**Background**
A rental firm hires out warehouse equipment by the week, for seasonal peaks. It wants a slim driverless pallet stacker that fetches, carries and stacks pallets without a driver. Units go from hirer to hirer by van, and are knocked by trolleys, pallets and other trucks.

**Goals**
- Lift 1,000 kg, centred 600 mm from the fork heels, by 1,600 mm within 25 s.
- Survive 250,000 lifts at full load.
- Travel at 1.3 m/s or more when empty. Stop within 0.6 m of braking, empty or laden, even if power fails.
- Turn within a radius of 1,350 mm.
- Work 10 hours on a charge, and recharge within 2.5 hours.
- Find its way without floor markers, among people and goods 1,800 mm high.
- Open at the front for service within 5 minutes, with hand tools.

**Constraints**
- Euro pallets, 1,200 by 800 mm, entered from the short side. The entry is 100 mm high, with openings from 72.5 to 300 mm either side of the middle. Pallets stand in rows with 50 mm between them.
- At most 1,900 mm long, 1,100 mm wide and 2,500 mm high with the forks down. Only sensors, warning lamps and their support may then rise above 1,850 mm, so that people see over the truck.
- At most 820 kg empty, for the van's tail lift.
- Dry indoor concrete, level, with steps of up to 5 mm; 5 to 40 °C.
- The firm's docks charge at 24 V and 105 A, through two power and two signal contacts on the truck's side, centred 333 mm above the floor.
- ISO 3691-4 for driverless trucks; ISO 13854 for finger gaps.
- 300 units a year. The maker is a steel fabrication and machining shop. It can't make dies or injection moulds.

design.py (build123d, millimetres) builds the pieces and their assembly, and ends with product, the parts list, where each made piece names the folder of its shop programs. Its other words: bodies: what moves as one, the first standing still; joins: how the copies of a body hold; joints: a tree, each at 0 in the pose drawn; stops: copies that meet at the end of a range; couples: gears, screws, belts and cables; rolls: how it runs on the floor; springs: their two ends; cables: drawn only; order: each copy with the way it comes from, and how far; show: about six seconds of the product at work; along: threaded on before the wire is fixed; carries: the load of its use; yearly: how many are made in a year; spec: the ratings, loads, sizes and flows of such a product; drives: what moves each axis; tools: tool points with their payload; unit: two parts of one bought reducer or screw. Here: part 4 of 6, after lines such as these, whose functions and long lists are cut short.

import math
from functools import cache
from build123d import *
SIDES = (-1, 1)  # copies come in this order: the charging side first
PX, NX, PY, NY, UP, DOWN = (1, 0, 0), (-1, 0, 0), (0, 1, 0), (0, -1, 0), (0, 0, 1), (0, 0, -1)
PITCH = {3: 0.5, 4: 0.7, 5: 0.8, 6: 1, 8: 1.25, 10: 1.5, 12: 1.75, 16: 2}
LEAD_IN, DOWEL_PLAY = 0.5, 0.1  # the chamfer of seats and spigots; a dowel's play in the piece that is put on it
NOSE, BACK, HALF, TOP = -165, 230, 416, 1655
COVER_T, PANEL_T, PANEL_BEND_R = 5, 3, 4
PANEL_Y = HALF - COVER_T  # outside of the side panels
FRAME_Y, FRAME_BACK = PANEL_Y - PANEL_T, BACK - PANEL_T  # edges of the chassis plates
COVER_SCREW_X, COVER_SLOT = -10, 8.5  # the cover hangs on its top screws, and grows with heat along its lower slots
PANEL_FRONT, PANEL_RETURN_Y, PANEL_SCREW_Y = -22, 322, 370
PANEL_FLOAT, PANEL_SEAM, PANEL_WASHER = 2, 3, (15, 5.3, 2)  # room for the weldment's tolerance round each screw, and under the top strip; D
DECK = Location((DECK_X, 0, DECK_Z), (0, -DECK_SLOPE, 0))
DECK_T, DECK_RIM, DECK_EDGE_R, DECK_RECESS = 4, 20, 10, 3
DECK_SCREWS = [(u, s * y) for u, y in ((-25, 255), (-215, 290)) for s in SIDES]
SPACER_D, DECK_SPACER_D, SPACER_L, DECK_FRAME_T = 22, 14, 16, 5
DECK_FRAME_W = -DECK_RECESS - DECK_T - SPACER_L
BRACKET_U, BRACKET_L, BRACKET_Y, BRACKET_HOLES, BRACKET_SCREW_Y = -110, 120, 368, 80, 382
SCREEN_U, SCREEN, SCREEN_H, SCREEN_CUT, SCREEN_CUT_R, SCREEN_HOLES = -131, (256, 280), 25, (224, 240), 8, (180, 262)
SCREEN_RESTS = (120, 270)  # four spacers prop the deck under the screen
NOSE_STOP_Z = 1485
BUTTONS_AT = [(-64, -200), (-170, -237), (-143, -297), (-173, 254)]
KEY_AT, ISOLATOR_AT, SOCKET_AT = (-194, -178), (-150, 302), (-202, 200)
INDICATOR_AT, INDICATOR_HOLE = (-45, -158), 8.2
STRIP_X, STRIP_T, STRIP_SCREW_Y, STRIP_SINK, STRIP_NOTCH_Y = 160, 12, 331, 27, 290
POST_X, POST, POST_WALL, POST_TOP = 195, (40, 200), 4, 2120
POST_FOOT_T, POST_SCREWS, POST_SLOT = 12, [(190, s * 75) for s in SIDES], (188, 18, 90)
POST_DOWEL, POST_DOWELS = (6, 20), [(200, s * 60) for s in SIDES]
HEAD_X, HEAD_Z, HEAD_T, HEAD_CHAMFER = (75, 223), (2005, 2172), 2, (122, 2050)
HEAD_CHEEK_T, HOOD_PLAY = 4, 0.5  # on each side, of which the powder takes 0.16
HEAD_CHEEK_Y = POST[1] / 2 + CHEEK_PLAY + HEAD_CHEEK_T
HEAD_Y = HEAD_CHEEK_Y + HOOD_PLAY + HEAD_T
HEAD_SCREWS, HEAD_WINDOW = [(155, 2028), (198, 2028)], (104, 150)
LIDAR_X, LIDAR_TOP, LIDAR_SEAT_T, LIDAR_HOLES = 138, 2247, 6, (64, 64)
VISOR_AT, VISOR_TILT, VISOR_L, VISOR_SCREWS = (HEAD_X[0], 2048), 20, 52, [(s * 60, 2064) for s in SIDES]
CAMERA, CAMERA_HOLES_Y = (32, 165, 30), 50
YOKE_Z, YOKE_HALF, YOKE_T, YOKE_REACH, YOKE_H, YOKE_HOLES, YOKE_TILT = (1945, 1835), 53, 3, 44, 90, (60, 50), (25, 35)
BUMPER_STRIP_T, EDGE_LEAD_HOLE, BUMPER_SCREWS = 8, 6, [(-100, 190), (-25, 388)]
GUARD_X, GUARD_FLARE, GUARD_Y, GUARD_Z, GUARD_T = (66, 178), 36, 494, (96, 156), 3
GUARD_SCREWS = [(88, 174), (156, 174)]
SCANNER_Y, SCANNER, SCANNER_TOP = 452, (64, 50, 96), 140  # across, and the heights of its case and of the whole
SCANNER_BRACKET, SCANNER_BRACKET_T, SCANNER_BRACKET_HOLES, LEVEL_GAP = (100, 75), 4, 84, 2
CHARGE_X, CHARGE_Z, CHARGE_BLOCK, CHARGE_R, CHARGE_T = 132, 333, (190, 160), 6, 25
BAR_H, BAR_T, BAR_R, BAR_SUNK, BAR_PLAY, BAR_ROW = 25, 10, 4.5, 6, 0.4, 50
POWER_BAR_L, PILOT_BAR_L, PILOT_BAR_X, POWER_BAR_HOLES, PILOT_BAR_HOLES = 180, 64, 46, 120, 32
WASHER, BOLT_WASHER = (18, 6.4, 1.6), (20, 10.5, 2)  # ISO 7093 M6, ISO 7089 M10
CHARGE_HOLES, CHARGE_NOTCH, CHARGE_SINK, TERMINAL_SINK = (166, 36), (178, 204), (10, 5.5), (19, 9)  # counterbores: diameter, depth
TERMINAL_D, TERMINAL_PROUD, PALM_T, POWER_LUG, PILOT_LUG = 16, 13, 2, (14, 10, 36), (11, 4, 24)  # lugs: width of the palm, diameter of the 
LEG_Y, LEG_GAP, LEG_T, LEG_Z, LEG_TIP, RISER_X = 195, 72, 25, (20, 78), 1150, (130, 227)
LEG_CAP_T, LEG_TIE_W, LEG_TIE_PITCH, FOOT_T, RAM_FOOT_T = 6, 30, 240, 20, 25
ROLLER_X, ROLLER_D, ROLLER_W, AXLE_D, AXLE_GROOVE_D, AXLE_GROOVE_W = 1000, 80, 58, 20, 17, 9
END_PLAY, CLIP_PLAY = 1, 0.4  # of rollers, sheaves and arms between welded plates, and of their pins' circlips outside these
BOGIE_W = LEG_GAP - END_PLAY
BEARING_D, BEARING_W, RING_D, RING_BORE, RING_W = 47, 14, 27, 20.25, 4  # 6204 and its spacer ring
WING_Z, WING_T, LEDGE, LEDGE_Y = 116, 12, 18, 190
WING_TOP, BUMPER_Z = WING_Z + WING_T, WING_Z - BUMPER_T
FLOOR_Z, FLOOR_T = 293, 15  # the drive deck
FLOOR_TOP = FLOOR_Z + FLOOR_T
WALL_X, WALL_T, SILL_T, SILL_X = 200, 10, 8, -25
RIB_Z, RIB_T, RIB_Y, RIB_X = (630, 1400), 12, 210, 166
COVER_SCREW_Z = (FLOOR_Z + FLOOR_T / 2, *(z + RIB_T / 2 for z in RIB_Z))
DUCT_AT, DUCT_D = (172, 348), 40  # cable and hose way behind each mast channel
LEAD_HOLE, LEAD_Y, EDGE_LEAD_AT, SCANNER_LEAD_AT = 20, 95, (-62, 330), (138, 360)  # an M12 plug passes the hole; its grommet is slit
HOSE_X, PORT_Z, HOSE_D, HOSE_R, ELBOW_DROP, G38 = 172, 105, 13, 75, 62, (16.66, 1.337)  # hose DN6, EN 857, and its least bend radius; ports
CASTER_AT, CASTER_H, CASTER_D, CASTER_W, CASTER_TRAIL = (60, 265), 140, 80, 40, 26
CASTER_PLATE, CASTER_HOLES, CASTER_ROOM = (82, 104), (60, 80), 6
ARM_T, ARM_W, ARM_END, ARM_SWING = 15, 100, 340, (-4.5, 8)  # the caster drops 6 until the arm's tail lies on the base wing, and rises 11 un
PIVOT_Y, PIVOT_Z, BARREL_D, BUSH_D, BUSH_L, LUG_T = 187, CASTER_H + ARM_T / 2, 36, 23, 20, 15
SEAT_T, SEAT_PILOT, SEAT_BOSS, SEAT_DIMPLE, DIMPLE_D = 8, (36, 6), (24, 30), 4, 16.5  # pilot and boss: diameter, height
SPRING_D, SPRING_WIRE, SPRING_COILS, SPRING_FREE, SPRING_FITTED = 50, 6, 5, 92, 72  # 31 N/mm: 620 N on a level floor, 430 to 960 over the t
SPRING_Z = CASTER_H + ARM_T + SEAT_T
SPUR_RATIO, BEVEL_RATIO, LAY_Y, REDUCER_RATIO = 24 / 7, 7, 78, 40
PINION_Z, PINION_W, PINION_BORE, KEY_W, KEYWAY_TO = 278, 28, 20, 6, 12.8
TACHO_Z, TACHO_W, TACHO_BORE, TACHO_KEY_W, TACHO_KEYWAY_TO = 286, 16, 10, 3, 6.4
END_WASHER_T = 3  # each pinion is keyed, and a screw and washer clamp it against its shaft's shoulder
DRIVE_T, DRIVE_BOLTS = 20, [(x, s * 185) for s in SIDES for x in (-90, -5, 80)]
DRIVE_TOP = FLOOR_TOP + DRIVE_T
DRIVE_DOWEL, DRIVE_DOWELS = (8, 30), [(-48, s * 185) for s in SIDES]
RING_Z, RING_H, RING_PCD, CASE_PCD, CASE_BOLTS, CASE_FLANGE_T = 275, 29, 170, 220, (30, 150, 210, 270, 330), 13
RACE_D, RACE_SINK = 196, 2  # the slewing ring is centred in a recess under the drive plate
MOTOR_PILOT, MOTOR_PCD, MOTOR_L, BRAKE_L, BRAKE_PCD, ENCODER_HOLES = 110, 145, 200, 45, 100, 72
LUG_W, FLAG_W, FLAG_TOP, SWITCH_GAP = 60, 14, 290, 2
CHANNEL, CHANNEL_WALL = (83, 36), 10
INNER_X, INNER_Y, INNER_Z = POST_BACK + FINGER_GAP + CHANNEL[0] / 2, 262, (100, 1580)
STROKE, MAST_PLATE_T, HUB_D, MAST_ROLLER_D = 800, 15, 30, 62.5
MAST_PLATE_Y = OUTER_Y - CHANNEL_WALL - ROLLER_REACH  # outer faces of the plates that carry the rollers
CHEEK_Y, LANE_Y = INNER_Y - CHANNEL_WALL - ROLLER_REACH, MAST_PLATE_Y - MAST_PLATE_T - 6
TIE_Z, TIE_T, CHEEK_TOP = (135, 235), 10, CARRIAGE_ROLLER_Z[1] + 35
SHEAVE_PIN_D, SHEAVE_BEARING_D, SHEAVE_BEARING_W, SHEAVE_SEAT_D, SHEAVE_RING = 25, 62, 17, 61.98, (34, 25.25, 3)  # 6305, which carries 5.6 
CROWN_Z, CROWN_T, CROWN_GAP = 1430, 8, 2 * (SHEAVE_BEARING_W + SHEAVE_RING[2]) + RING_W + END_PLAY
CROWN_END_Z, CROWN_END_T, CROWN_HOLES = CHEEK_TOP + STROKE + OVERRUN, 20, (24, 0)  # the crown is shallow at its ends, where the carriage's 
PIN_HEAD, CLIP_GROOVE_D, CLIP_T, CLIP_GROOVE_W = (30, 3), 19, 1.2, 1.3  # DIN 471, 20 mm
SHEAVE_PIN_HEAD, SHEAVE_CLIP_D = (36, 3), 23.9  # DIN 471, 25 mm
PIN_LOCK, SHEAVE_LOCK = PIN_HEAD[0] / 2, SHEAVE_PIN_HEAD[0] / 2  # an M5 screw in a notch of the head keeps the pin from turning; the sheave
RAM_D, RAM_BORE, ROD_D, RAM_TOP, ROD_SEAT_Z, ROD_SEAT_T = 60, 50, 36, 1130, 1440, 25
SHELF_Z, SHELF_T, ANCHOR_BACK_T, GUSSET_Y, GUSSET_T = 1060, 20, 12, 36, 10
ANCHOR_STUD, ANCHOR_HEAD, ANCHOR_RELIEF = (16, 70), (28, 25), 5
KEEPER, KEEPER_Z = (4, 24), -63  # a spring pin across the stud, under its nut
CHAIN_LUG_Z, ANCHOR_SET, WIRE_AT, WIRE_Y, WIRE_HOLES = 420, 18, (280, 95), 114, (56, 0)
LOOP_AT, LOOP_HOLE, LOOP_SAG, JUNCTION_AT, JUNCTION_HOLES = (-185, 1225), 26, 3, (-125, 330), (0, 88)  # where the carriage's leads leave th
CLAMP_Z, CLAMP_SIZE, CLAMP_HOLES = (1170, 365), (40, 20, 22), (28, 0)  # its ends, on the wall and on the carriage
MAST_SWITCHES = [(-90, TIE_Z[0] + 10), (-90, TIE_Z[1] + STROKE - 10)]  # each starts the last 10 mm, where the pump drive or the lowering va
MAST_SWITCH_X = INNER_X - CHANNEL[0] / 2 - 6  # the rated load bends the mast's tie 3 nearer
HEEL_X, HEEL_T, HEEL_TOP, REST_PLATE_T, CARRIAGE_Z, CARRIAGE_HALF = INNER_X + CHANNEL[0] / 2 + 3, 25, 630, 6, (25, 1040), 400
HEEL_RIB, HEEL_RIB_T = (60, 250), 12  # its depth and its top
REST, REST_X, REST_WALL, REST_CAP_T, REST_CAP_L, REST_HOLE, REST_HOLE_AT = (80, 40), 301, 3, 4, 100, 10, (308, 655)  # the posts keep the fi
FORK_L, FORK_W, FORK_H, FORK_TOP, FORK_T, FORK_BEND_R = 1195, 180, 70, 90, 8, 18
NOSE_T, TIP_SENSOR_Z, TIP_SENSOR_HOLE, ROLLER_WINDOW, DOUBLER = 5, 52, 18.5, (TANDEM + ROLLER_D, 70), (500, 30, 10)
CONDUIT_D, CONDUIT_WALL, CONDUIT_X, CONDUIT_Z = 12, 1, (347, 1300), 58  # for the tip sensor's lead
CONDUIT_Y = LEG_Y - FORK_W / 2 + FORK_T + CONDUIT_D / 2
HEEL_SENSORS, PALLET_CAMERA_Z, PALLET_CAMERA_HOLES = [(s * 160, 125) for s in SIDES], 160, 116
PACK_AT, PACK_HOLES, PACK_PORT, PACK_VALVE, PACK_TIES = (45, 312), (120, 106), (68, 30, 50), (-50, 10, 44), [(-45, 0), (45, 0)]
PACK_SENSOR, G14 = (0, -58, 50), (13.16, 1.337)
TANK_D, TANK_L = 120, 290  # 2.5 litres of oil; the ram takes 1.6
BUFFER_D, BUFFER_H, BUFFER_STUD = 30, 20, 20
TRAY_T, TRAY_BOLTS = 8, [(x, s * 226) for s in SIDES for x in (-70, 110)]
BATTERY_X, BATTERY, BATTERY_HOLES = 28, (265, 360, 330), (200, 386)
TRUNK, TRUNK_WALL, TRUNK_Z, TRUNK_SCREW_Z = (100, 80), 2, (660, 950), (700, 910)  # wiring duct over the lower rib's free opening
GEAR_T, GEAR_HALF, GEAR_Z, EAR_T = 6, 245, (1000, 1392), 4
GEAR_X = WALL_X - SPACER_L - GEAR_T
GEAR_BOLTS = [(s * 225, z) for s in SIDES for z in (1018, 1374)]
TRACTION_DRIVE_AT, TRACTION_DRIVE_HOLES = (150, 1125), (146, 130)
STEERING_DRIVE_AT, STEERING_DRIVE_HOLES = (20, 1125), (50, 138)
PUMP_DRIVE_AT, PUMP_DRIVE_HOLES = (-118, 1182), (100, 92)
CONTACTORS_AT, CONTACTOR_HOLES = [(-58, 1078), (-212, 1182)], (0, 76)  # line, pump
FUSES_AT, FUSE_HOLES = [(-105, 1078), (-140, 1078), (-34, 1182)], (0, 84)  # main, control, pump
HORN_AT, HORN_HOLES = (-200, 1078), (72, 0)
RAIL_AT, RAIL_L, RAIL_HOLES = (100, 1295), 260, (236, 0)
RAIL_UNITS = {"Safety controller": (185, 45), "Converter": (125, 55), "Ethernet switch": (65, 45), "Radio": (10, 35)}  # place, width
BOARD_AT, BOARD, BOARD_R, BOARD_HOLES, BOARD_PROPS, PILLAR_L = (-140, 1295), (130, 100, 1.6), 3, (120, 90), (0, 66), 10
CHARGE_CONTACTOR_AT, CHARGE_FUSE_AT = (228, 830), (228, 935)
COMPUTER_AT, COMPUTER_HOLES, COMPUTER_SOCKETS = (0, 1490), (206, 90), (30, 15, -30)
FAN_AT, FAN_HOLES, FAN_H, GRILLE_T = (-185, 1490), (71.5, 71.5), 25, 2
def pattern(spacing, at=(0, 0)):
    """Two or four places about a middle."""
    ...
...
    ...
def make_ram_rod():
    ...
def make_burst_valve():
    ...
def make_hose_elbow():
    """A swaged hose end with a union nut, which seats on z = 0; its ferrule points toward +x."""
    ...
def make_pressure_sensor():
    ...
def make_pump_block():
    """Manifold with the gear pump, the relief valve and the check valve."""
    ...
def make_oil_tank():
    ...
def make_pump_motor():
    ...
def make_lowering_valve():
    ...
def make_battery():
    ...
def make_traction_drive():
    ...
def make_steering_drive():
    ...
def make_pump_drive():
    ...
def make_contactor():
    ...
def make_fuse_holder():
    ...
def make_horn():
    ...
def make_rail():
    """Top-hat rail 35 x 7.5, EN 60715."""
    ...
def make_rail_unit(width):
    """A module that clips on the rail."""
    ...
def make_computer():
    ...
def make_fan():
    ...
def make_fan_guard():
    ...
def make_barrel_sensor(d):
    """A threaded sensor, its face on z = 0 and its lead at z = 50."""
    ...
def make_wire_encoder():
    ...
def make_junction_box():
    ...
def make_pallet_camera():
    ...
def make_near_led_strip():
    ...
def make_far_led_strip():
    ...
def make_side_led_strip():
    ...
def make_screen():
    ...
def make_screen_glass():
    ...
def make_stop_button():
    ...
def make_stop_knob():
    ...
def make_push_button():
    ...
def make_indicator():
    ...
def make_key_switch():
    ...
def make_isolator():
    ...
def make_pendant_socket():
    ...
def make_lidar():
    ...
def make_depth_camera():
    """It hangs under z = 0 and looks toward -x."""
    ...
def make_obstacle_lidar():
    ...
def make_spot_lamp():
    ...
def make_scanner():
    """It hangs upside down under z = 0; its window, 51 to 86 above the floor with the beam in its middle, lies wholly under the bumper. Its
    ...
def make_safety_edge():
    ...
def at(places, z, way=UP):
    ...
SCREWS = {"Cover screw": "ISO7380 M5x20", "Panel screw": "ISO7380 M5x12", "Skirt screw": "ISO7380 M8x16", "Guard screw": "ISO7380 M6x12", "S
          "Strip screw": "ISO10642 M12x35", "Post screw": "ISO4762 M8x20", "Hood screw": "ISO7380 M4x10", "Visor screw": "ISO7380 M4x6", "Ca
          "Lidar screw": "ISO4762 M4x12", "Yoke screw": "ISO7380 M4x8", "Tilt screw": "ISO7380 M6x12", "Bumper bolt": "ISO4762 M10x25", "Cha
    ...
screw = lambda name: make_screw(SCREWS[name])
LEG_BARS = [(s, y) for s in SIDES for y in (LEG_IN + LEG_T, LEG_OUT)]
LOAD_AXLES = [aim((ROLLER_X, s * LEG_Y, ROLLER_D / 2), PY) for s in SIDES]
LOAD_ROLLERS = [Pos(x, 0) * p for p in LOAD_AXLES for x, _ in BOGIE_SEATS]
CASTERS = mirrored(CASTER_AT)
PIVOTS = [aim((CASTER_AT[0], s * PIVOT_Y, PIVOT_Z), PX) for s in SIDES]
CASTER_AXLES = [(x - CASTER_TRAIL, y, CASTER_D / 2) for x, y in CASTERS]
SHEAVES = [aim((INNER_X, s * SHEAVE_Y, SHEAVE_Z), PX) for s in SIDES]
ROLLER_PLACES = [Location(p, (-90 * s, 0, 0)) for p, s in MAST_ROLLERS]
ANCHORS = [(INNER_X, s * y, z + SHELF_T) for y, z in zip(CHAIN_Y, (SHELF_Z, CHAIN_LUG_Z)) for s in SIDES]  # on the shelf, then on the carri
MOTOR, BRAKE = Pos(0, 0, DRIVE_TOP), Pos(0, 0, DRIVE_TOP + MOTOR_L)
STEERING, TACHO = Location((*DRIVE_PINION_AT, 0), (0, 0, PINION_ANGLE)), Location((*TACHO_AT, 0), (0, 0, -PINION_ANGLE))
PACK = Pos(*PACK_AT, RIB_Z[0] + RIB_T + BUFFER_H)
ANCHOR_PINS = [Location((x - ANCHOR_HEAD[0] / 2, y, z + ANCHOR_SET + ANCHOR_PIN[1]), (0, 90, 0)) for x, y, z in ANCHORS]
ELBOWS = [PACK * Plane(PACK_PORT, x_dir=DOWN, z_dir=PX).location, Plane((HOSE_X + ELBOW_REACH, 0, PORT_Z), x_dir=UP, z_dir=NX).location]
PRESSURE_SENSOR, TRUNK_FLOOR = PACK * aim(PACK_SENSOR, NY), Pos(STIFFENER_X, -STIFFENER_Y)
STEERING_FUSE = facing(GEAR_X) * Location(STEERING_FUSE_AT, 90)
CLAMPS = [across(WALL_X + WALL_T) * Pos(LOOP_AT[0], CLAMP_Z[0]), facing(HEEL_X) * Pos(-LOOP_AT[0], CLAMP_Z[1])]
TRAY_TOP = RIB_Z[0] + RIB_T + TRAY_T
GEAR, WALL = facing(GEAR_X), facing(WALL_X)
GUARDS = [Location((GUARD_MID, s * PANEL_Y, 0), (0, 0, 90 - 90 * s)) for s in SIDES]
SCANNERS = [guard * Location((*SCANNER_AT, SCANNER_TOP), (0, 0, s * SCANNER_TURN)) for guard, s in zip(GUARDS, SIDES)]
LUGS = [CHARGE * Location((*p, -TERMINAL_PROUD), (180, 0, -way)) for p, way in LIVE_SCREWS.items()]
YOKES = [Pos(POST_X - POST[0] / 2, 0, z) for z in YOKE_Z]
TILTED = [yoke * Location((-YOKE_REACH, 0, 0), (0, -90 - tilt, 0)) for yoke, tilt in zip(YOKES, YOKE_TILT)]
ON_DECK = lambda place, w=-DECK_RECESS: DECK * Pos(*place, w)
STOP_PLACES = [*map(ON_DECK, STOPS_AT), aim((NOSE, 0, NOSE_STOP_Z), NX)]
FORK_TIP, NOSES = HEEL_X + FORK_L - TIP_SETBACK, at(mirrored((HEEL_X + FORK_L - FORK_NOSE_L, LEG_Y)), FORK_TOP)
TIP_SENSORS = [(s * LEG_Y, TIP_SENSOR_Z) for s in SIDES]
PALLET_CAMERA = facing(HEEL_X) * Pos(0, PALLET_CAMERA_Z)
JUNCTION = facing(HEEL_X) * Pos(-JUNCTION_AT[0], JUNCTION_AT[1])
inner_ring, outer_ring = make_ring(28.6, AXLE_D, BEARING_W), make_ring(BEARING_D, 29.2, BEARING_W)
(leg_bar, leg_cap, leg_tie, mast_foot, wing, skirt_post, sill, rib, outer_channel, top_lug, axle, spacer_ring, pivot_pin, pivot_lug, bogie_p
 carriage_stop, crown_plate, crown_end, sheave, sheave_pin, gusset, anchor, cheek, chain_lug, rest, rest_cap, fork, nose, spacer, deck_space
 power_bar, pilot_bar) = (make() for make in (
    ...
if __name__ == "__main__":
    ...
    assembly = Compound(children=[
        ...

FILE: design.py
        *[p * Pos(0, 0, z) * inner_ring for p in LOAD_ROLLERS for z in (-LOAD_BEARING_Y - BEARING_W, LOAD_BEARING_Y)],  # Roller bearing inner
        *[p * Pos(0, 0, z) * outer_ring for p in LOAD_ROLLERS for z in (-LOAD_BEARING_Y - BEARING_W, LOAD_BEARING_Y)],  # Roller bearing outer
        *[p * Pos(0, 0, z) * spacer_ring for p in LOAD_ROLLERS for z in (-LOAD_BEARING_Y - BEARING_W - RING_W, LOAD_BEARING_Y + BEARING_W)],  # Spacer ring
        *[aim((ROLLER_X, s * (y - LEG_T / 2), (ROLLER_D - AXLE_GROOVE_D) / 2 - 10), DOWN) * screw("Axle screw") for s, y in LEG_BARS],  # Axle screw
        *[Pos(x, y) * flat(CASTER_H, s, ARM_T) * arm for s, (x, y) in zip(SIDES, CASTERS)],  # Caster arm
        *[p * barrel for p in PIVOTS],  # Pivot barrel
        *[p * Pos(0, 0, z) * make_ring(BUSH_D + 0.04, AXLE_D + 0.04, BUSH_L) for places, wide in ((PIVOTS, ARM_W), (LOAD_AXLES, BOGIE_W)) for p in places for z in (LEAD_IN - wide / 2, wide / 2 - BUSH_L - LEAD_IN)],  # Pivot bush
        *[p * Pos(0, 0, -PIVOT_GRIP / 2) * pivot_pin for p in PIVOTS],  # Pivot pin
        *[p * Pos(0, 0, PIVOT_GRIP / 2 + CLIP_PLAY + 0.05) * make_circlip(CLIP_GROOVE_D) for p in PIVOTS],  # Circlip
        *[p * aim((PIN_LOCK, 0, -PIVOT_GRIP / 2 - PIN_HEAD[1]), DOWN) * screw("Pin screw") for p in PIVOTS],  # Pin screw
        *[p * seat for p in at(CASTERS, SPRING_Z - SEAT_T) + at(CASTERS, SPRING_Z + SPRING_FITTED + SEAT_T, DOWN)],  # Spring seat
        *[p * spring for p in at(CASTERS, SPRING_Z)],  # Caster spring
        *[p * screw("Adjusting bolt") for p in at(CASTERS, SPRING_Z + SPRING_FITTED + SEAT_T - SEAT_DIMPLE + 90)],  # Adjusting bolt
        *[p * make_nut(16, 24, 14.8) for p in at(CASTERS, FLOOR_TOP)],  # Adjusting nut
        *[p * make_caster_plate() for p in at(CASTERS, 0)],  # Caster plate
        *[p * make_caster_fork() for p in at(CASTERS, 0)],  # Caster fork
        *[aim(p, PY) * make_caster_wheel() for p in CASTER_AXLES],  # Caster wheel
        *[p * screw("Caster screw") for c in CASTERS for p in at(pattern(CASTER_HOLES, c), CASTER_H - 6, DOWN)],  # Caster screw

        flat(FLOOR_TOP) * make_drive_plate(),  # Drive plate-1
        *[p * make_dowel(*DRIVE_DOWEL) for p in at(DRIVE_DOWELS, FLOOR_Z)],  # Drive dowel
        *[p * screw("Drive bolt") for p in at(DRIVE_BOLTS, DRIVE_TOP)],  # Drive bolt
        flat(RING_Z) * make_slewing_race(),  # Slewing race-1
        flat(RING_Z) * make_ring_gear(),  # Ring gear-1
        *[p * screw("Ring screw") for p in at(RING_SCREWS, DRIVE_TOP)],  # Ring screw
        make_gear_case(),  # Gear case-1
        *[p * screw("Case screw") for p in at(polar(CASE_PCD / 2, *CASE_BOLTS), RING_Z - CASE_FLANGE_T, DOWN)],  # Case screw
        make_input_pinion(),  # Input pinion-1
        Pos(0, LAY_Y) * make_lay_shaft(),  # Lay shaft-1
        *[Pos(0, LAY_Y, z) * make_ring(BEARING_D, 20, BEARING_W) for z in (195, 222)],  # Lay bearing
        WHEEL_AXIS * make_wheel_shaft(),  # Wheel shaft-1
        *[WHEEL_AXIS * Pos(0, 0, y) * make_ring(62, 35, 17) for y in (30, 88)],  # Wheel bearing
        WHEEL_AXIS * Pos(0, 0, 9) * make_ring(52, 33, 7),  # Wheel seal-1
        WHEEL_AXIS * make_drive_rim(),  # Drive rim-1
        WHEEL_AXIS * make_drive_tyre(),  # Drive tyre-1
        *[WHEEL_AXIS * p * screw("Wheel screw") for p in at(WHEEL_SCREWS, -18, DOWN)],  # Wheel screw
        MOTOR * make_traction_motor(),  # Traction motor-1
        MOTOR * make_traction_rotor(),  # Traction rotor-1
        *[p * screw("Motor screw") for p in at(MOTOR_SCREWS, DRIVE_TOP + 12)],  # Motor screw
        BRAKE * make_brake(),  # Brake-1
        BRAKE * make_brake_disc(),  # Brake disc-1
        *[BRAKE * p * screw("Brake screw") for p in at(BRAKE_SCREWS, BRAKE_L)],  # Brake screw
        BRAKE * Pos(0, 0, BRAKE_L) * make_motor_encoder(),  # Motor encoder-1
        *[BRAKE * p * screw("Encoder screw") for p in at(pattern((ENCODER_HOLES, 0)), BRAKE_L + EAR_T)],  # Encoder screw
        STEERING * MOTOR * make_steering_reducer(),  # Steering reducer-1
        STEERING * MOTOR * make_steering_output(),  # Steering output-1
        STEERING * MOTOR * make_steering_motor(),  # Steering motor-1
        STEERING * MOTOR * make_steering_rotor(),  # Steering rotor-1
        *[p * screw("Reducer screw") for p in at(REDUCER_SCREWS, DRIVE_TOP + 10)],  # Reducer screw
        STEERING * flat(PINION_Z) * make_steering_pinion(),  # Steering pinion-1
        STEERING * flat(PINION_Z - END_WASHER_T) * make_end_washer(),  # End washer-1
        STEERING * aim((0, 0, PINION_Z - END_WASHER_T), DOWN) * screw("Pinion screw"),  # Pinion screw-1
        TACHO * MOTOR * make_angle_encoder(),  # Angle encoder-1
        TACHO * MOTOR * make_encoder_shaft(),  # Encoder shaft-1
        *[p * screw("Encoder screw") for p in at(TACHO_SCREWS, DRIVE_TOP + EAR_T)],  # Encoder screw
        TACHO * flat(TACHO_Z) * make_encoder_pinion(),  # Encoder pinion-1
        TACHO * flat(TACHO_Z - END_WASHER_T) * make_encoder_washer(),  # Encoder washer-1
        TACHO * aim((0, 0, TACHO_Z - END_WASHER_T), DOWN) * screw("Shaft screw"),  # Shaft screw-1
        *[p * screw("Steering stop") for p in at(STEER_STOPS, DRIVE_TOP)],  # Steering stop
        *[p * make_barrel_sensor(12) for p in at(STEER_LIMITS, FLAG_TOP + SWITCH_GAP)],  # Limit switch
        *[p * make_nut(12, 18, 6) for p in at(STEER_LIMITS, DRIVE_TOP)],  # Switch nut
        *[aim((MAST_SWITCH_X, y, z), NX) * make_barrel_sensor(12) for y, z in MAST_SWITCHES],  # Mast switch
        *[aim((WALL_X, y, z), NX) * make_nut(12, 18, 6) for y, z in MAST_SWITCHES],  # Switch nut

        *[Location((INNER_X, s * INNER_Y, INNER_Z[0]), (0, 0, 90 + 90 * s)) * inner_channel for s in SIDES],  # Inner channel
        *[along(s, MAST_PLATE_Y, MAST_PLATE_T) * roller_plate for s in SIDES],  # Roller plate
        across(INNER_X - CHANNEL[0] / 2) * make_mast_tie(),  # Mast tie-1
        *[flat(INNER_Z[0] - TIE_T, s, TIE_T) * carriage_stop for s in SIDES],  # Carriage stop
        *[p * make_roller_hub() for p in ROLLER_PLACES],  # Roller hub
        *[p * make_roller_ring() for p in ROLLER_PLACES],  # Roller ring
        *[p * make_roller_cap() for p in ROLLER_PLACES],  # Roller cap
        *[across(INNER_X + x) * crown_plate for x in (-CROWN_GAP / 2 - CROWN_T, CROWN_GAP / 2)],  # Crown plate
        *[along(s, INNER_Y - CHANNEL_WALL, CROWN_END_T) * crown_end for s in SIDES],  # Crown end
        flat(INNER_Z[1]) * make_crown_cap(),  # Crown cap-1
        Pos(INNER_X, 0, ROD_SEAT_Z) * make_rod_seat(),  # Rod seat-1
        *[aim((x, s * INNER_Y, z), (0, s, 0)) * screw("Crown screw") for s in SIDES for x, z in CROWN_SCREWS],  # Crown screw
        *[p * sheave for p in SHEAVES],  # Sheave
        *[p * Pos(0, 0, z) * make_ring(38, SHEAVE_PIN_D, SHEAVE_BEARING_W) for p in SHEAVES for z in (-RING_W / 2 - SHEAVE_BEARING_W, RING_W / 2)],  # Sheave bearing inner
        *[p * Pos(0, 0, z) * make_ring(SHEAVE_BEARING_D, 38.1, SHEAVE_BEARING_W) for p in SHEAVES for z in (-RING_W / 2 - SHEAVE_BEARING_W, RING_W / 2)],  # Sheave bearing outer
        *[p * aim((0, 0, s * (RING_W / 2 + SHEAVE_BEARING_W)), (0, 0, s)) * make_sheave_ring() for p in SHEAVES for s in SIDES],  # Sheave ring
        *[p * make_centre_ring() for p in SHEAVES],  # Centre ring
        *[p * Pos(0, 0, -CROWN_GAP / 2 - CROWN_T) * sheave_pin for p in SHEAVES],  # Sheave pin
        *[p * Pos(0, 0, CROWN_GAP / 2 + CROWN_T + CLIP_PLAY + 0.05) * make_circlip(SHEAVE_CLIP_D) for p in SHEAVES],  # Sheave circlip
        *[p * aim((SHEAVE_LOCK, 0, -CROWN_GAP / 2 - CROWN_T - SHEAVE_PIN_HEAD[1]), DOWN) * screw("Sheave pin screw") for p in SHEAVES],  # Sheave pin screw
        across(WALL_X + WALL_T) * make_anchor_back(),  # Anchor back-1
        flat(SHELF_Z) * make_anchor_shelf(),  # Anchor shelf-1
        *[along(s, GUSSET_Y + GUSSET_T, GUSSET_T) * gusset for s in SIDES],  # Anchor gusset
        *[aim((WALL_X + WALL_T + ANCHOR_BACK_T, y, z), PX) * screw("Anchor bolt") for y, z in ANCHOR_BOLTS],  # Anchor bolt
        *[Pos(x, y, z + ANCHOR_SET) * anchor for x, y, z in ANCHORS],  # Chain anchor
        *[p * make_anchor_pin() for p in ANCHOR_PINS],  # Anchor pin
        *[p * Pos(0, 0, ANCHOR_HEAD[0] + 0.525) * make_e_clip() for p in ANCHOR_PINS],  # Anchor clip
        *[Pos(x, y, z) * make_nut(16, 24, 8) for x, y, z in ANCHORS],  # Anchor lock nut
        *[aim((x, y, z - SHELF_T), DOWN) * make_nut(16, 24, 14.8) for x, y, z in ANCHORS],  # Anchor nut
        *[aim((x - KEEPER[1] / 2, y, z + ANCHOR_SET + KEEPER_Z), PX) * make_dowel(*KEEPER) for x, y, z in ANCHORS],  # Anchor keeper
        Pos(INNER_X, 0, LEG_Z[1]) * make_ram_barrel(),  # Ram barrel-1
        Pos(INNER_X, 0, LEG_Z[1]) * make_ram_rod(),  # Ram rod-1
        *[p * screw("Ram screw") for p in (aim((INNER_X, 0, LEG_Z[1] - RAM_FOOT_T), DOWN), Pos(INNER_X, 0, ROD_SEAT_Z + ROD_SEAT_T))],  # Ram screw
        aim((INNER_X - 27, 0, PORT_Z), NX) * make_burst_valve(),  # Burst valve-1
        Pos(*WIRE_AT, LEG_Z[1]) * make_wire_encoder(),  # Wire encoder-1
        *[p * screw("Encoder screw") for p in at(pattern(WIRE_HOLES, WIRE_AT), LEG_Z[1] + EAR_T)],  # Encoder screw

        across(HEEL_X) * make_heel_plate(),  # Heel plate-1
        across(HEEL_X) * make_backrest_plate(),  # Backrest plate-1
        *[along(s, LEG_Y + FORK_W / 2 + HEEL_RIB_T, HEEL_RIB_T) * make_heel_rib() for s in SIDES],  # Heel rib
        *[along(s, CHEEK_Y, MAST_PLATE_T) * cheek for s in SIDES],  # Carriage cheek
        *[flat(CHAIN_LUG_Z, s, SHELF_T) * chain_lug for s in SIDES],  # Chain lug
        *[Pos(REST_X, s * (CARRIAGE_HALF - REST[1] / 2), CARRIAGE_Z[0]) * rest for s in SIDES],  # Backrest post
        *[Pos(REST_X, s * (CARRIAGE_HALF - REST_CAP_L / 2), CARRIAGE_Z[1] - REST_CAP_T) * rest_cap for s in SIDES],  # Backrest cap
        *[Pos(HEEL_X, s * LEG_Y, FORK_TOP) * fork for s in SIDES],  # Fork
        *[along(s, y, DOUBLER[2]) * make_fork_doubler() for s in SIDES for y in (LEG_Y - FORK_W / 2 + FORK_T + DOUBLER[2], LEG_Y + FORK_W / 2 - FORK_T)],  # Fork doubler
        *[aim((CONDUIT_X[0], s * CONDUIT_Y, CONDUIT_Z), PX) * make_fork_conduit() for s in SIDES],  # Fork conduit
        *[p * make_fork_tip() for p in NOSES],  # Fork tip
        *[p * nose for p in NOSES],  # Fork nose
        *[aim((x, y, z), NX) * make_barrel_sensor(18) for x, places in ((FORK_TIP + 8, TIP_SENSORS), (HEEL_X + HEEL_T - 1, HEEL_SENSORS)) for y, z in places],  # Fork sensor
        *[aim((x, y, z), NX) * make_nut(18, 24, 4) for x, places in ((FORK_TIP - NOSE_T, TIP_SENSORS), (FORK_TIP + 4, TIP_SENSORS), (HEEL_X, HEEL_SENSORS)) for y, z in places],  # Sensor nut
        PALLET_CAMERA * make_pallet_camera(),  # Pallet camera-1
        JUNCTION * make_junction_box(),  # Junction box-1
        *[unit * Pos(*p, EAR_T) * screw("Sensor screw") for unit, spacing in ((PALLET_CAMERA, (PALLET_CAMERA_HOLES, 0)), (JUNCTION, JUNCTION_HOLES)) for p in pattern(spacing)],  # Sensor screw

        *[PACK * p * make_buffer() for p in at(pattern(PACK_HOLES), -BUFFER_H)],  # Buffer
        *[PACK * p * make_buffer_stud() for p in at(pattern(PACK_HOLES), -BUFFER_H, DOWN) + at(pattern(PACK_HOLES), 0)],  # Buffer stud
        PACK * make_pump_block(),  # Pump block-1
        PACK * make_oil_tank(),  # Oil tank-1
        PACK * make_pump_motor(),  # Pump motor-1
        *[PACK * p * make_screw("ISO4762 M6x212") for p in at(PACK_TIES, 276)],  # Through bolt
        PACK * aim(PACK_VALVE, NX) * make_lowering_valve(),  # Lowering valve-1
        PRESSURE_SENSOR * make_pressure_sensor(),  # Pressure sensor-1
        *[p * make_hose_elbow() for p in ELBOWS],  # Hose elbow
        *[PACK * p * make_lock_nut() for p in at(pattern(PACK_HOLES), 10)],  # Pack nut
        flat(TRAY_TOP - TRAY_T) * make_battery_tray(),  # Battery tray-1
        *[p * screw("Tray bolt") for p in at(TRAY_BOLTS, TRAY_TOP)],  # Tray bolt

        Pos(BATTERY_X, 0, TRAY_TOP) * make_battery(),  # Battery-1
        *[p * screw("Battery screw") for p in at(pattern(BATTERY_HOLES, (BATTERY_X, 0)), TRAY_TOP + EAR_T)],  # Battery screw
        GEAR * Pos(0, 0, -GEAR_T) * make_gear_plate(),  # Gear plate-1
        aim((GEAR_X, *LOOP_AT), PX) * make_grommet(LOOP_HOLE, GEAR_T),  # Plate grommet-1
        *[aim((WALL_X, y, z), PX) * make_grommet(LOOP_HOLE, WALL_T) for y, z in ((LOOP_AT[0], LOOP_AT[1] - LOOP_SAG), (LEAD_Y, PORT_Z + 10))],  # Wall grommet
        *[p * make_grommet(DUCT_D, RIB_T) for p in at(mirrored(DUCT_AT), RIB_Z[0] + RIB_T, DOWN)],  # Rib grommet
        aim((PACK_AT[0], -PACK_AT[1], RIB_Z[0] + RIB_T), DOWN) * make_grommet(TANK_D + 6, RIB_T),  # Edge trim-1
        *[p * make_grommet(LEAD_HOLE, FLOOR_T) for p in at(mirrored((HOSE_X, LEAD_Y)), FLOOR_Z)],  # Deck grommet
        *[p * make_grommet(LEAD_HOLE, WING_T) for p in at([(EDGE_LEAD_AT[0], -EDGE_LEAD_AT[1]), *mirrored(SCANNER_LEAD_AT)], WING_Z)],  # Wing grommet
        TRUNK_FLOOR * make_wiring_duct(),  # Wiring duct-1
        TRUNK_FLOOR * make_duct_lid(),  # Duct lid-1
        *[TRUNK_FLOOR * aim((-TRUNK_WALL, 0, z), NX) * screw("Duct screw") for z in TRUNK_SCREW_Z],  # Duct screw
        *[p * make_cable_clamp() for p in CLAMPS],  # Cable clamp
        *[p * Pos(*hole, CLAMP_SIZE[2]) * screw("Clamp screw") for p in CLAMPS for hole in pattern(CLAMP_HOLES)],  # Clamp screw
        *[WALL * Pos(*p) * spacer for p in GEAR_BOLTS],  # Spacer
        *[GEAR * Pos(*p) * make_ring(*BOLT_WASHER) for p in GEAR_BOLTS],  # Washer
        *[GEAR * Pos(*p, BOLT_WASHER[2]) * screw("Gear plate bolt") for p in GEAR_BOLTS],  # Gear plate bolt
        GEAR * Pos(*TRACTION_DRIVE_AT) * make_traction_drive(),  # Traction drive-1
        GEAR * Pos(*STEERING_DRIVE_AT) * make_steering_drive(),  # Steering drive-1
        GEAR * Pos(*PUMP_DRIVE_AT) * make_pump_drive(),  # Pump drive-1
        *[p * make_contactor() for p in (*(GEAR * Pos(*a) for a in CONTACTORS_AT), WALL * Pos(*CHARGE_CONTACTOR_AT))],  # Contactor
        GEAR * Pos(*FUSES_AT[0]) * make_fuse_holder(),  # Main fuse-1
        GEAR * Pos(*FUSES_AT[1]) * make_fuse_holder(),  # Control fuse-1
        GEAR * Pos(*FUSES_AT[2]) * make_fuse_holder(),  # Pump fuse-1
        WALL * Pos(*CHARGE_FUSE_AT) * make_fuse_holder(),  # Charge fuse-1
        STEERING_FUSE * make_fuse_holder(),  # Steering fuse-1
        GEAR * Pos(*HORN_AT) * make_horn(),  # Horn-1
        *[GEAR * Pos(*p, EAR_T) * screw("Unit screw") for p in GEAR_SCREWS],  # Unit screw
        GEAR * Pos(*RAIL_AT) * make_rail(),  # Rail-1
        *[GEAR * Pos(*p, 1) * screw("Rail screw") for p in pattern(RAIL_HOLES, RAIL_AT)],  # Rail screw
        GEAR * Pos(RAIL_UNITS["Safety controller"][0], RAIL_AT[1]) * make_rail_unit(RAIL_UNITS["Safety controller"][1]),  # Safety controller-1
        GEAR * Pos(RAIL_UNITS["Converter"][0], RAIL_AT[1]) * make_rail_unit(RAIL_UNITS["Converter"][1]),  # Converter-1
        GEAR * Pos(RAIL_UNITS["Ethernet switch"][0], RAIL_AT[1]) * make_rail_unit(RAIL_UNITS["Ethernet switch"][1]),  # Ethernet switch-1
        GEAR * Pos(RAIL_UNITS["Radio"][0], RAIL_AT[1]) * make_rail_unit(RAIL_UNITS["Radio"][1]),  # Radio-1
        *[GEAR * Pos(*p) * make_pillar() for p in PILLARS],  # Pillar
        GEAR * Pos(*BOARD_AT, PILLAR_L) * make_io_board(),  # IO board-1
        *[GEAR * Pos(*p, PILLAR_L + BOARD[2]) * screw("Board screw") for p in PILLARS],  # Board screw
        WALL * Pos(*COMPUTER_AT) * make_computer(),  # Computer-1
        *[WALL * Pos(*p, EAR_T) * screw("Unit screw") for p in WALL_SCREWS],  # Unit screw
        WALL * Pos(*FAN_AT) * make_fan(),  # Fan-1
        WALL * Pos(*FAN_AT, FAN_H) * make_fan_guard(),  # Fan guard-1
        *[WALL * Pos(*p, FAN_H + GRILLE_T) * screw("Fan screw") for p in pattern(FAN_HOLES, FAN_AT)],  # Fan screw

        make_charging_panel(),  # Charging panel-1
        make_plain_panel(),  # Plain panel-1
        *[aim((BACK, s * PANEL_SCREW_Y, z), PX) * make_ring(*PANEL_WASHER) for s in SIDES for z in COVER_SCREW_Z],  # Panel washer
        *[aim((BACK + PANEL_WASHER[2], s * PANEL_SCREW_Y, z), PX) * screw("Panel screw") for s in SIDES for z in COVER_SCREW_Z],  # Panel screw
        *[DECK * Location((BRACKET_U, s * FRAME_Y, DECK_FRAME_W - DECK_FRAME_T), (0, 0, 90 - 90 * s)) * deck_bracket for s in SIDES],  # Deck bracket
        *[aim((x, -FRAME_Y, z), PY) * make_clinch_nut(5) for x, z in CHARGE_SCREWS],  # Panel nut
        CHARGE * make_charging_block(),  # Charging block-1
        *[CHARGE * Pos(*p, CHARGE_T - BAR_SUNK) * power_bar for p in BARS[POWER_BAR_L]],  # Power bar
        *[CHARGE * Pos(*p, CHARGE_T - BAR_SUNK) * pilot_bar for p in BARS[PILOT_BAR_L]],  # Pilot bar
        *[CHARGE * p * make_terminal_sleeve() for p in at(PLAIN_SCREWS, TERMINAL_SINK[1])],  # Terminal sleeve
        *[CHARGE * p * make_terminal_post() for p in at(LIVE_SCREWS, CHARGE_T - BAR_SUNK, DOWN)],  # Terminal post
        *[p * make_lug(*POWER_LUG) for p in LUGS[:2]],  # Power lug
        *[p * make_lug(*PILOT_LUG) for p in LUGS[2:]],  # Pilot lug
        *[CHARGE * p * make_ring(*WASHER) for p in at(PLAIN_SCREWS, TERMINAL_SINK[1], DOWN) + at(LIVE_SCREWS, -TERMINAL_PROUD - PALM_T, DOWN)],  # Terminal washer
        *[CHARGE * p * screw("Terminal screw") for p in at(PLAIN_SCREWS, TERMINAL_SINK[1] - WASHER[2], DOWN)],  # Terminal screw
        *[p * Pos(0, 0, PALM_T + WASHER[2]) * screw("Lug screw") for p in LUGS],  # Lug screw
        *[CHARGE * p * screw("Charge screw") for p in at(pattern(CHARGE_HOLES), CHARGE_T - CHARGE_SINK[1])],  # Charge screw
        *[p * make_scanner_bracket() for p in GUARDS],  # Scanner bracket
        *[p * aim((x, SCANNER_BRACKET_T, z), PY) * screw("Bracket screw") for p in GUARDS for x, z in WING_SCREWS],  # Bracket screw
        *[p * make_scanner() for p in SCANNERS],  # Scanner
        *[p * hole * screw("Scanner screw") for p in SCANNERS for hole in at(SCANNER_SCREWS(), LEVEL_GAP + SCANNER_BRACKET_T)],  # Scanner screw
        *[p * hole * screw("Levelling screw") for p in GUARDS for hole in at(LEVELLING_SCREWS, SCANNER_TOP + 8)],  # Levelling screw
        *[p * lid for p in GUARDS],  # Guard lid
        *[p * band for p in GUARDS],  # Guard band
        *[aim((x, s * (PANEL_Y + GUARD_T), z), (0, s, 0)) * screw("Guard screw") for s in SIDES for x, z in GUARD_SCREWS],  # Guard screw
        flat(BUMPER_Z) * make_bumper_beam(),  # Bumper beam-1
        make_bumper_strip(),  # Bumper strip-1
        flat(WING_Z) * make_safety_edge(),  # Safety edge-1
        *[p * make_ring(*BOLT_WASHER) for p in at(mirrored(*BUMPER_SCREWS), BUMPER_Z, DOWN)],  # Washer
        *[p * screw("Bumper bolt") for p in at(mirrored(*BUMPER_SCREWS), BUMPER_Z - BOLT_WASHER[2], DOWN)],  # Bumper bolt
        make_skirt(),  # Skirt-1
        *[p * screw("Skirt screw") for p in SKIRT_SCREWS],  # Skirt screw
        make_front_cover(),  # Front cover-1
        *[aim((COVER_SCREW_X, s * HALF, z), (0, s, 0)) * screw("Cover screw") for s in SIDES for z in COVER_SCREW_Z],  # Cover screw

        make_light_carrier(),  # Light carrier-1
        DECK * flat(DECK_FRAME_W - DECK_FRAME_T) * make_deck_frame(),  # Deck frame-1
        *[ON_DECK(p, DECK_FRAME_W) * screw("Frame screw") for p in FRAME_SCREWS],  # Frame screw
        make_near_light_band(),  # Near light band-1
        make_far_light_band(),  # Far light band-1
        make_stop_plate(),  # Stop plate-1
        make_near_led_strip(),  # Near LED strip-1
        make_far_led_strip(),  # Far LED strip-1
        *[Pos(0, y) * make_side_led_strip() for y in (2.5 - 2 * PANEL_Y, 0)],  # Side LED strip
        *[ON_DECK(p, DECK_FRAME_W) * deck_spacer for p in DECK_SCREWS + pattern(SCREEN_RESTS, (SCREEN_U, 0))],  # Deck spacer
        DECK * make_deck(),  # Deck-1
        *[ON_DECK(p) * screw("Deck screw") for p in DECK_SCREWS],  # Deck screw
        ON_DECK((SCREEN_U, 0)) * make_screen(),  # Screen-1
        ON_DECK((SCREEN_U, 0)) * make_screen_glass(),  # Screen glass-1
        *[DECK * p * screw("Screen screw") for p in at(SCREEN_SCREWS, -DECK_RECESS - DECK_T, DOWN)],  # Screen screw
        *[p * make_stop_button() for p in STOP_PLACES],  # Stop button
        *[p * make_stop_knob() for p in STOP_PLACES],  # Stop knob
        *[ON_DECK(p) * make_push_button() for p in BUTTONS_AT],  # Push button
        ON_DECK(INDICATOR_AT) * make_indicator(),  # Indicator-1
        ON_DECK(INDICATOR_AT, -DECK_RECESS - DECK_T - 4) * make_nut(8, 13, 4),  # Indicator nut-1
        ON_DECK(KEY_AT) * make_key_switch(),  # Key switch-1
        ON_DECK(ISOLATOR_AT) * make_isolator(),  # Battery switch-1
        ON_DECK(SOCKET_AT) * make_pendant_socket(),  # Pendant socket-1
        *[p * make_nut(22, 27, 5) for p in (*(ON_DECK(p, -DECK_RECESS - DECK_T - 5) for p in PANEL_UNITS), aim((NOSE + COVER_T + 0.15, 0, NOSE_STOP_Z), PX))],  # Button nut

        flat(TOP - STRIP_T) * make_top_strip(),  # Top strip-1
        *[p * screw("Strip screw") for p in at(STRIP_SCREWS, TOP)],  # Strip screw
        Pos(POST_X, 0, TOP) * make_post(),  # Post-1
        make_post_cover(),  # Post cover-1
        *[aim(p, way) * Pos(0, 0, HEAD_T) * screw("Post cover screw") for way, places in POST_COVER_SCREWS.items() for p in places],  # Post cover screw
        *[aim((POST_X - POST[0] / 2, 0, z), PX) * make_grommet(LEAD_HOLE, POST_WALL) for z in POST_LEADS[:2]],  # Post grommet
        *[aim((POST_X - POST[0] / 2 - YOKE_T, 0, z), PX) * make_grommet(LEAD_HOLE, YOKE_T + POST_WALL) for z in YOKE_Z],  # Yoke grommet
        flat(TOP) * make_post_foot(),  # Post foot-1
        *[p * make_dowel(*POST_DOWEL) for p in at(POST_DOWELS, TOP - STRIP_T)],  # Post dowel
        *[p * screw("Post screw") for p in at(POST_SCREWS, TOP - STRIP_T, DOWN)],  # Post screw
        *[along(s, HEAD_CHEEK_Y, HEAD_CHEEK_T) * head_cheek for s in SIDES],  # Head cheek
        flat(POST_TOP) * make_lidar_seat(),  # Lidar seat-1
        Pos(LIDAR_X, 0, POST_TOP + LIDAR_SEAT_T) * make_lidar(),  # Lidar-1
        *[p * screw("Lidar screw") for p in at(pattern(LIDAR_HOLES, (LIDAR_X, 0)), POST_TOP, DOWN)],  # Lidar screw
        make_head_hood(),  # Head hood-1
        flat(HEAD_Z[1] - HEAD_T) * make_head_top(),  # Head top-1
        across(HEAD_X[1] - HEAD_T) * make_head_back(),  # Head back-1
        *[aim((x, s * HEAD_Y, z), (0, s, 0)) * screw("Hood screw") for s in SIDES for x, z in HEAD_SCREWS],  # Hood screw
        make_visor(),  # Visor-1
        *[aim((HEAD_X[0] + 2 * HEAD_T, y, z), PX) * make_clinch_nut(4) for y, z in VISOR_SCREWS],  # Head nut
        *[aim((HEAD_X[0], y, z), NX) * screw("Visor screw") for y, z in VISOR_SCREWS],  # Visor screw
        VISOR * make_depth_camera(),  # Depth camera-1
        *[VISOR * p * screw("Camera screw") for p in at(pattern((0, 2 * CAMERA_HOLES_Y)), HEAD_T)],  # Camera screw
        *[p * yoke for p in YOKES],  # Yoke
        *[aim((POST_X - POST[0] / 2 - YOKE_T, y, z), NX) * screw("Yoke screw") for y, z in YOKE_SCREWS],  # Yoke screw
        TILTED[0] * make_obstacle_lidar(),  # Obstacle lidar-1
        TILTED[1] * make_spot_lamp(),  # Spot lamp-1
        *[p * aim((-YOKE_REACH, s * YOKE_HALF, 0), (0, s, 0)) * screw("Tilt screw") for p in YOKES for s in SIDES],  # Tilt screw
    ])


# ---------------------------------------------------------------- the product
STEEL, SHEET, BLACK, GRAPHITE = "structural steel S355", "mild steel S235", "#232427 paint", "#303134 paint"
PAIRS = ((1, -1), (2, 1))  # a copy's number and its side


def made(material, finish, *names):
    return {name: {"folder": name.lower().replace(" ", "_"), "material": material, "finish": finish} for name in names}


def unit(sold_as, **parts):
    """A bought unit; each of its parts is (grams, finish, threads...)."""
    return {name.replace("_", " "): {"bought": sold_as, "grams": grams, "finish": finish, **({"threads": sum(threads, [])} if threads else {})} for name, (grams, finish, *threads) in parts.items()}


def thread(d, z0, z1, places=((0, 0),), male=False, pitch=None):
    return [{"male": male, "d": d, "pitch": pitch or PITCH[d], "from": [x, y, z0], "to": [x, y, z1]} for x, y in places]


def port(size, mouth, way, length, male=False):
    """A thread of (diameter, pitch) that runs this way from its mouth."""
    return [{"male": male, "d": size[0], "pitch": size[1], "from": list(mouth), "to": list(Vector(mouth) + Vector(way) * length)}]


def copies(name, first, last=None):
    """Copies 1 to first, or first to last."""
    return [f"{name}-{k}" for k in (range(first, last + 1) if last else range(1, first + 1))]


def two(name, k, each=2, after=0):
    """The copies that belong to side or set k."""
    return copies(name, after + each * (k - 1) + 1, after + each * k)


def join(how, these, those):
    return [[a, b, how] for a in ([these] if isinstance(these, str) else these) for b in ([those] if isinstance(those, str) else those)]


def put(what, way=None, travel=60, **more):
    return {"put": [what] if isinstance(what, str) else what, **({"from": list(way), "travel": travel} if way else {}), **more}


def group(name, *steps):
    return {"group": name, "steps": list(steps)}


def hinge(name, on, place, axis, **more):
    return {"name": name, "type": "hinge", "on": on, "moves": name, "at": list(place), "axis": list(axis), **more}


WHEEL_GEARBOX, RUBBER_BUFFER = "upright spur and bevel wheel gearbox 24:1, 400 Nm", "rubber buffer 30 x 20 with two studs M8 x 20"
MAST_ROLLER = "combined mast roller bearing 62.5, 10.3 kN, with weld stub and side roller on an eccentric"
BUTTON_THREAD = thread(22, 0, -18, male=True, pitch=1.5)
TRUNNION_THREADS = [hole for s in SIDES for hole in port((6, PITCH[6]), (0, s * (YOKE_HALF - YOKE_T), 0), (0, -s, 0), 12)]
PIECES = {
    **made(STEEL, BLACK, "Leg bar", "Leg cap", "Leg tie", "Ram foot", "Lower wall", "Mast foot", "Outer channel", "Base wing", "Skirt post", "Sill", "Pivot lug", "Bogie plate", "Drive deck", "Back wall", "Rib", "Rib post",
           "Top lug", "Caster arm", "Pivot barrel", "Spring seat", "Drive plate", "Inner channel", "Roller plate", "Mast tie", "Carriage stop", "Crown plate", "Crown end", "Crown cap", "Rod seat",
           "Anchor back", "Anchor shelf", "Anchor gusset", "Battery tray", "Bumper beam", "Bumper strip", "Mast stiffener"),
    **made(STEEL, GRAPHITE, "Deck frame"),
    **made(STEEL, "#3a3b3e paint", "Heel plate", "Backrest plate", "Carriage cheek", "Chain lug", "Backrest post", "Backrest cap", "Fork", "Fork tip", "Fork doubler", "Heel rib", "Top strip"),
    **made(SHEET, "#3a3b3e paint", "Fork nose", "Fork conduit"),
    **made(SHEET, GRAPHITE, "Charging panel", "Plain panel", "Deck bracket", "Skirt", "Light carrier", "Deck spacer", "Post", "Post cover", "Post foot", "Head cheek", "Lidar seat", "Head hood", "Head top", "Head back"),
    **made(SHEET, BLACK, "Visor", "Yoke", "Guard lid", "Guard band", "Skid", "Scanner bracket", "Loop guide"),
    **made(SHEET, "zinc steel", "End washer"),
    **made("steel C45", "blackened steel", "Load axle", "Pivot pin", "Sheave pin"),
    **made("free-cutting steel 11SMnPb30", "zinc steel", "Spacer ring", "Centre ring", "Spacer"),
    **made("alloy steel 42CrMo4", "blackened steel", "Chain anchor"),
    **made("case-hardening steel 16MnCr5", "blackened steel", "Steering pinion", "Sheave"),
    **made("spring steel", "blue paint", "Caster spring"),
    **made("steel C45", "blackened steel", "Encoder pinion"),
    **made("acetal (POM)", "#232427 plastic", "Charging block"),
    **made("copper", "tin", "Power bar", "Pilot bar", "Terminal sleeve", "Terminal post"),
    **made("aluminium 5052-H32", "aluminium", "Gear plate"),
    **made("ABS", "#b9bbbd paint", "Front cover"),
    **made("ABS", "#2b2c2f plastic", "Deck", "Stop plate"),
    **made("acrylic", "#5fe6f5 plastic", "Near light band", "Far light band"),
    **made("FR4", "green plastic", "IO board"),
    **made(STEEL, BLACK, "Bogie barrel"),
    **made("steel C45", "blackened steel", "Roller axle"),
    **made("free-cutting steel 11SMnPb30", "zinc steel", "Sheave ring"),
    **made(SHEET, "zinc steel", "Encoder washer"),
    **{name: {"bought": size, "finish": "blackened steel"} for name, size in SCREWS.items()},
    "Cover screw": {"bought": SCREWS["Cover screw"], "finish": "stainless steel"},
    **{name: {"bought": "BEARING 6204"} for name in ("Roller bearing inner", "Roller bearing outer")},
    **unit("sealed ball bearing 6305-2RS, 25 x 62 x 17, C0 11.6 kN", Sheave_bearing_inner=(75, "steel"), Sheave_bearing_outer=(155, "steel")),
    "Adjusting nut": {"bought": "ISO4032 M16"}, "Anchor nut": {"bought": "ISO4032 M16"}, "Anchor lock nut": {"bought": "ISO4035 M16"}, "Switch nut": {"bought": "ISO4035 M12x1"},
    "Pack nut": {"bought": "ISO7040 M8"}, "Indicator nut": {"bought": "ISO4035 M8x1"}, "Panel nut": {"bought": "CLINCH M5"}, "Head nut": {"bought": "CLINCH M4"}, "Washer": {"bought": "ISO7089 M10"}, "Anchor clip": {"bought": "DIN6799 4"},
    "Drive dowel": {"bought": "ISO2338 8x30"}, "Post dowel": {"bought": "ISO2338 6x20"},
    **unit("hardened anchor pin 5.08 for leaf chain BL434, with head and groove", Anchor_pin=(6, "blackened steel")),
    **unit("spring pin ISO 8752 4 x 24", Anchor_keeper=(1.5, "blackened steel")),
    "Buffer": {"bought": RUBBER_BUFFER, "material": "rubber NR", "finish": "black rubber", "grams": 13},
    **unit(RUBBER_BUFFER, Buffer_stud=(18, "zinc steel", thread(8, 0, BUFFER_STUD, male=True))),
    **unit("end bracket with strain relief for a 15 mm energy chain, nylon", Cable_clamp=(15, "black plastic")),
    **unit("slotted wiring duct 80 x 100 with lid, PVC, 290 long", Wiring_duct=(190, "grey plastic"), Duct_lid=(70, "grey plastic")),
    **unit("tubular cable lug 25 mm2 for M6", Power_lug=(12, "tin")),
    **unit("tubular cable lug 2.5 mm2 for M6", Pilot_lug=(3, "tin")),
    **{name: {"bought": f"circlip DIN 471 {d} x 1.2", "material": "spring steel", "finish": "blackened steel", "grams": grams, "flexible": True}
       for name, d, grams in (("Circlip", AXLE_D, 1.3), ("Sheave circlip", SHEAVE_PIN_D, 1.9))},
    **{name: {"bought": f"slit grommet {size}", "material": "rubber EPDM", "finish": "black rubber", "grams": grams} for name, size, grams in (
        ("Post grommet", "20 x 4", 2), ("Yoke grommet", "20 x 7", 3), ("Wing grommet", "20 x 12", 4), ("Deck grommet", "20 x 15", 4),
        ("Plate grommet", "26 x 6", 4), ("Wall grommet", "26 x 10", 5), ("Rib grommet", "40 x 12", 8))},
    "Edge trim": {"bought": "edge trim for 12 mm plate, 395 long", "material": "rubber EPDM", "finish": "black rubber", "grams": 28},
    **unit("thick washer DIN 7349 M5", Panel_washer=(2.4, "blackened steel")),
    **unit("large washer ISO 7093 M6", Terminal_washer=(3, "zinc steel")),
    **unit("wrapped plain bush 20 x 23 x 20, PTFE lined", Pivot_bush=(15, "bronze")),
    **unit("pallet truck tandem roller 80 x 58, polyurethane on steel, 580 kg", Load_hub=(590, "steel"), Load_tyre=(150, "#c9892b plastic")),
    **unit("swivel caster 80 x 40, polyurethane on iron, 350 kg", Caster_plate=(700, "zinc steel"), Caster_fork=(730, "zinc steel"), Caster_wheel=(550, "#c9892b plastic")),
    "Roller hub": {"bought": MAST_ROLLER, "material": STEEL, "finish": "steel", "grams": 190},
    **unit(MAST_ROLLER, Roller_ring=(270, "steel"), Roller_cap=(90, "steel")),
    **unit("sealed four-point slewing ring, outside gear module 2.5, 100 teeth", Slewing_race=(4200, "steel", thread(8, FLOOR_TOP + RACE_SINK - RING_Z, 12, RING_SCREWS)),
           Ring_gear=(4100, "steel", thread(8, 0, 16, polar(CASE_PCD / 2, *CASE_BOLTS)))),
    **unit(WHEEL_GEARBOX, Gear_case=(12500, "#55585c paint"), Input_pinion=(280, "steel"), Lay_shaft=(1650, "steel"), Lay_bearing=(105, "steel"),
           Wheel_shaft=(3400, "steel", thread(10, -10, 6, WHEEL_SCREWS)), Wheel_bearing=(220, "steel")),
    "Wheel seal": {"bought": WHEEL_GEARBOX, "material": "rubber NBR", "finish": "black rubber", "grams": 15},
    **unit("drive wheel 230 x 75, polyurethane on a steel rim, 1200 kg", Drive_rim=(3900, "steel"), Drive_tyre=(1300, "#c9892b plastic")),
    **unit("servo motor 24 V 1.5 kW, 3000 rpm, 4.8 Nm, 14.3 Nm peak", Traction_motor=(7400, "#1b1c1e paint", thread(6, MOTOR_L, MOTOR_L - 16, BRAKE_SCREWS)), Traction_rotor=(3600, "steel")),
    **unit("spring-applied brake 24 V 25 W, 10 Nm, with hand release", Brake=(2850, "zinc steel", thread(4, BRAKE_L, BRAKE_L - 10, pattern((ENCODER_HOLES, 0)))), Brake_disc=(250, "steel")),
    **unit("hollow-shaft safety encoder, PL d, 2048 lines, two outputs, 5 V", Motor_encoder=(160, "black plastic")),
    **unit("servo motor 24 V 400 W, 1.27 Nm, with encoder and planetary reducer 40:1", Steering_motor=(1100, "#1b1c1e paint"), Steering_rotor=(450, "steel"), Steering_reducer=(1300, "aluminium"),
           Steering_output=(950, "steel", thread(6, PINION_Z + 0.5 - DRIVE_TOP, PINION_Z + 18.5 - DRIVE_TOP))),
    **unit("absolute multiturn safety encoder with keyed shaft, PL d, CANopen Safety, 24 V", Angle_encoder=(260, "aluminium"),
           Encoder_shaft=(60, "steel", thread(4, TACHO_Z + 0.5 - DRIVE_TOP, TACHO_Z + 12.5 - DRIVE_TOP))),
    **unit("inductive proximity switch M12, 4 mm range, 24 V", Limit_switch=(30, "nickel", thread(12, 0, 44, male=True, pitch=1))),
    **unit("inductive proximity switch M12, 10 mm range, 24 V", Mast_switch=(30, "nickel", thread(12, 0, 44, male=True, pitch=1))),
    **unit("photoelectric sensor M18 with test input, 24 V", Fork_sensor=(45, "nickel", thread(18, 0, 44, male=True, pitch=1))),
    **unit("sensor nut M18 x 1", Sensor_nut=(6, "nickel", thread(18, 0, 4, pitch=1))),

    **unit("single-acting hydraulic cylinder 50/36 x 800, 200 bar", Ram_barrel=(8500, BLACK, thread(12, 0, 18), port(G38, (-27, 0, PORT_Z - LEG_Z[1]), PX, 14)),
           Ram_rod=(10800, "chrome", thread(12, ROD_SEAT_Z - LEG_Z[1], ROD_SEAT_Z - LEG_Z[1] - 26))),
    **unit("hose burst valve G3/8", Burst_valve=(70, "zinc steel", port(G38, (0, 0, 0), DOWN, 12, male=True), port(G38, (0, 0, 26), DOWN, 10, male=True))),
    **unit("swaged 90 degree hose end DN6 with union nut G3/8", Hose_elbow=(110, "zinc steel", port(G38, (0, 0, -8), UP, 8))),
    **unit("pressure sensor 250 bar, G1/4, 24 V", Pressure_sensor=(50, "stainless steel", port(G14, (0, 0, 0), DOWN, 12, male=True))),
    **unit("hydraulic power pack 24 V 2.2 kW, 2.5 cc, relief 160 bar, with thermal switch and proportional lowering valve",
           Pump_block=(3900, "aluminium", port((20, 1.5), PACK_VALVE, PX, 30), port(G38, PACK_PORT, NX, 10, male=True), port(G14, PACK_SENSOR, PY, 16), thread(6, 76, 58, PACK_TIES),
                       thread(TANK_D - 6, 0, -16, male=True, pitch=2)), Oil_tank=(2700, "white plastic", thread(TANK_D - 6, 0, -16, pitch=2)), Pump_motor=(8700, "#1b1c1e paint"),
           Lowering_valve=(350, "black plastic", thread(20, 0, -26, male=True, pitch=1.5))),
    **unit("through bolt M6 x 212", Through_bolt=(50, "zinc steel", thread(6, -188, -212, male=True))),
    **unit("draw-wire safety encoder 2 m, PL d, CANopen Safety, 24 V", Wire_encoder=(320, "aluminium")),
    **unit("lithium iron phosphate battery 24 V 210 Ah, with protection, thermistors, CAN, power sockets and handles", Battery=(60000, "#27425f paint")),
    **unit("servo drive 24 V, 80 A, 240 A peak, with logic supply, precharge, brake output and safe torque off", Traction_drive=(1700, "aluminium")),
    **unit("servo drive 24 V, 25 A, 60 A peak, with logic supply, precharge and safe torque off", Steering_drive=(450, "aluminium")),
    **unit("pump motor controller 24 V, 200 A, with logic supply, precharge and CAN", Pump_drive=(850, "aluminium")),
    **unit("contactor 24 V 250 A with feedback contact", Contactor=(450, "black plastic")),
    **unit("fuse 250 A in its holder", Main_fuse=(130, "black plastic")),
    **unit("fuse 160 A in its holder", Pump_fuse=(120, "black plastic")),
    **unit("fuse 125 A in its holder", Charge_fuse=(120, "black plastic")),
    **unit("fuse 20 A in its holder", Control_fuse=(110, "black plastic")),
    **unit("fuse 30 A in its holder", Steering_fuse=(110, "black plastic")),
    **unit("horn 24 V 10 W", Horn=(160, "black plastic")),
    **unit("top-hat rail 35 x 7.5", Rail=(85, "zinc steel")),
    **unit("safety controller 24 V 8 W, two channels, with speed monitor, CANopen Safety and force-guided relay outputs 4 A, rail clip", Safety_controller=(320, "yellow plastic")),
    **unit("DC/DC converter 24 V to 24 V 240 W, rail clip", Converter=(750, "aluminium")),
    **unit("Ethernet switch, 8 ports with power, 24 V 5 W, rail clip", Ethernet_switch=(380, "#4a4d52 paint")),
    **unit("Wi-Fi client with built-in antennas, 24 V 6 W, rail clip", Radio=(300, "#4a4d52 paint")),
    **unit("brass pillar M3 x 10, male and female", Pillar=(2, "brass", thread(3, 0, -GEAR_T, male=True), thread(3, PILLAR_L, 3))),
    **unit("fanless industrial computer with CAN and four powered ports, 24 V 45 W", Computer=(1700, "#4a4d52 paint")),
    **unit("fan 80 x 25, 24 V 2 W", Fan=(90, "black plastic")),
    **unit("wire finger guard 80", Fan_guard=(20, "chrome")),
    **unit("sensor junction box with Ethernet port, 24 V", Junction_box=(120, "black plastic")),
    **unit("pallet depth camera, 24 V 3 W", Pallet_camera=(90, "black plastic")),
    **unit("obstacle depth camera, 24 V 3 W", Depth_camera=(280, "#141516 plastic", thread(4, 0, -9, pattern((0, 2 * CAMERA_HOLES_Y))))),
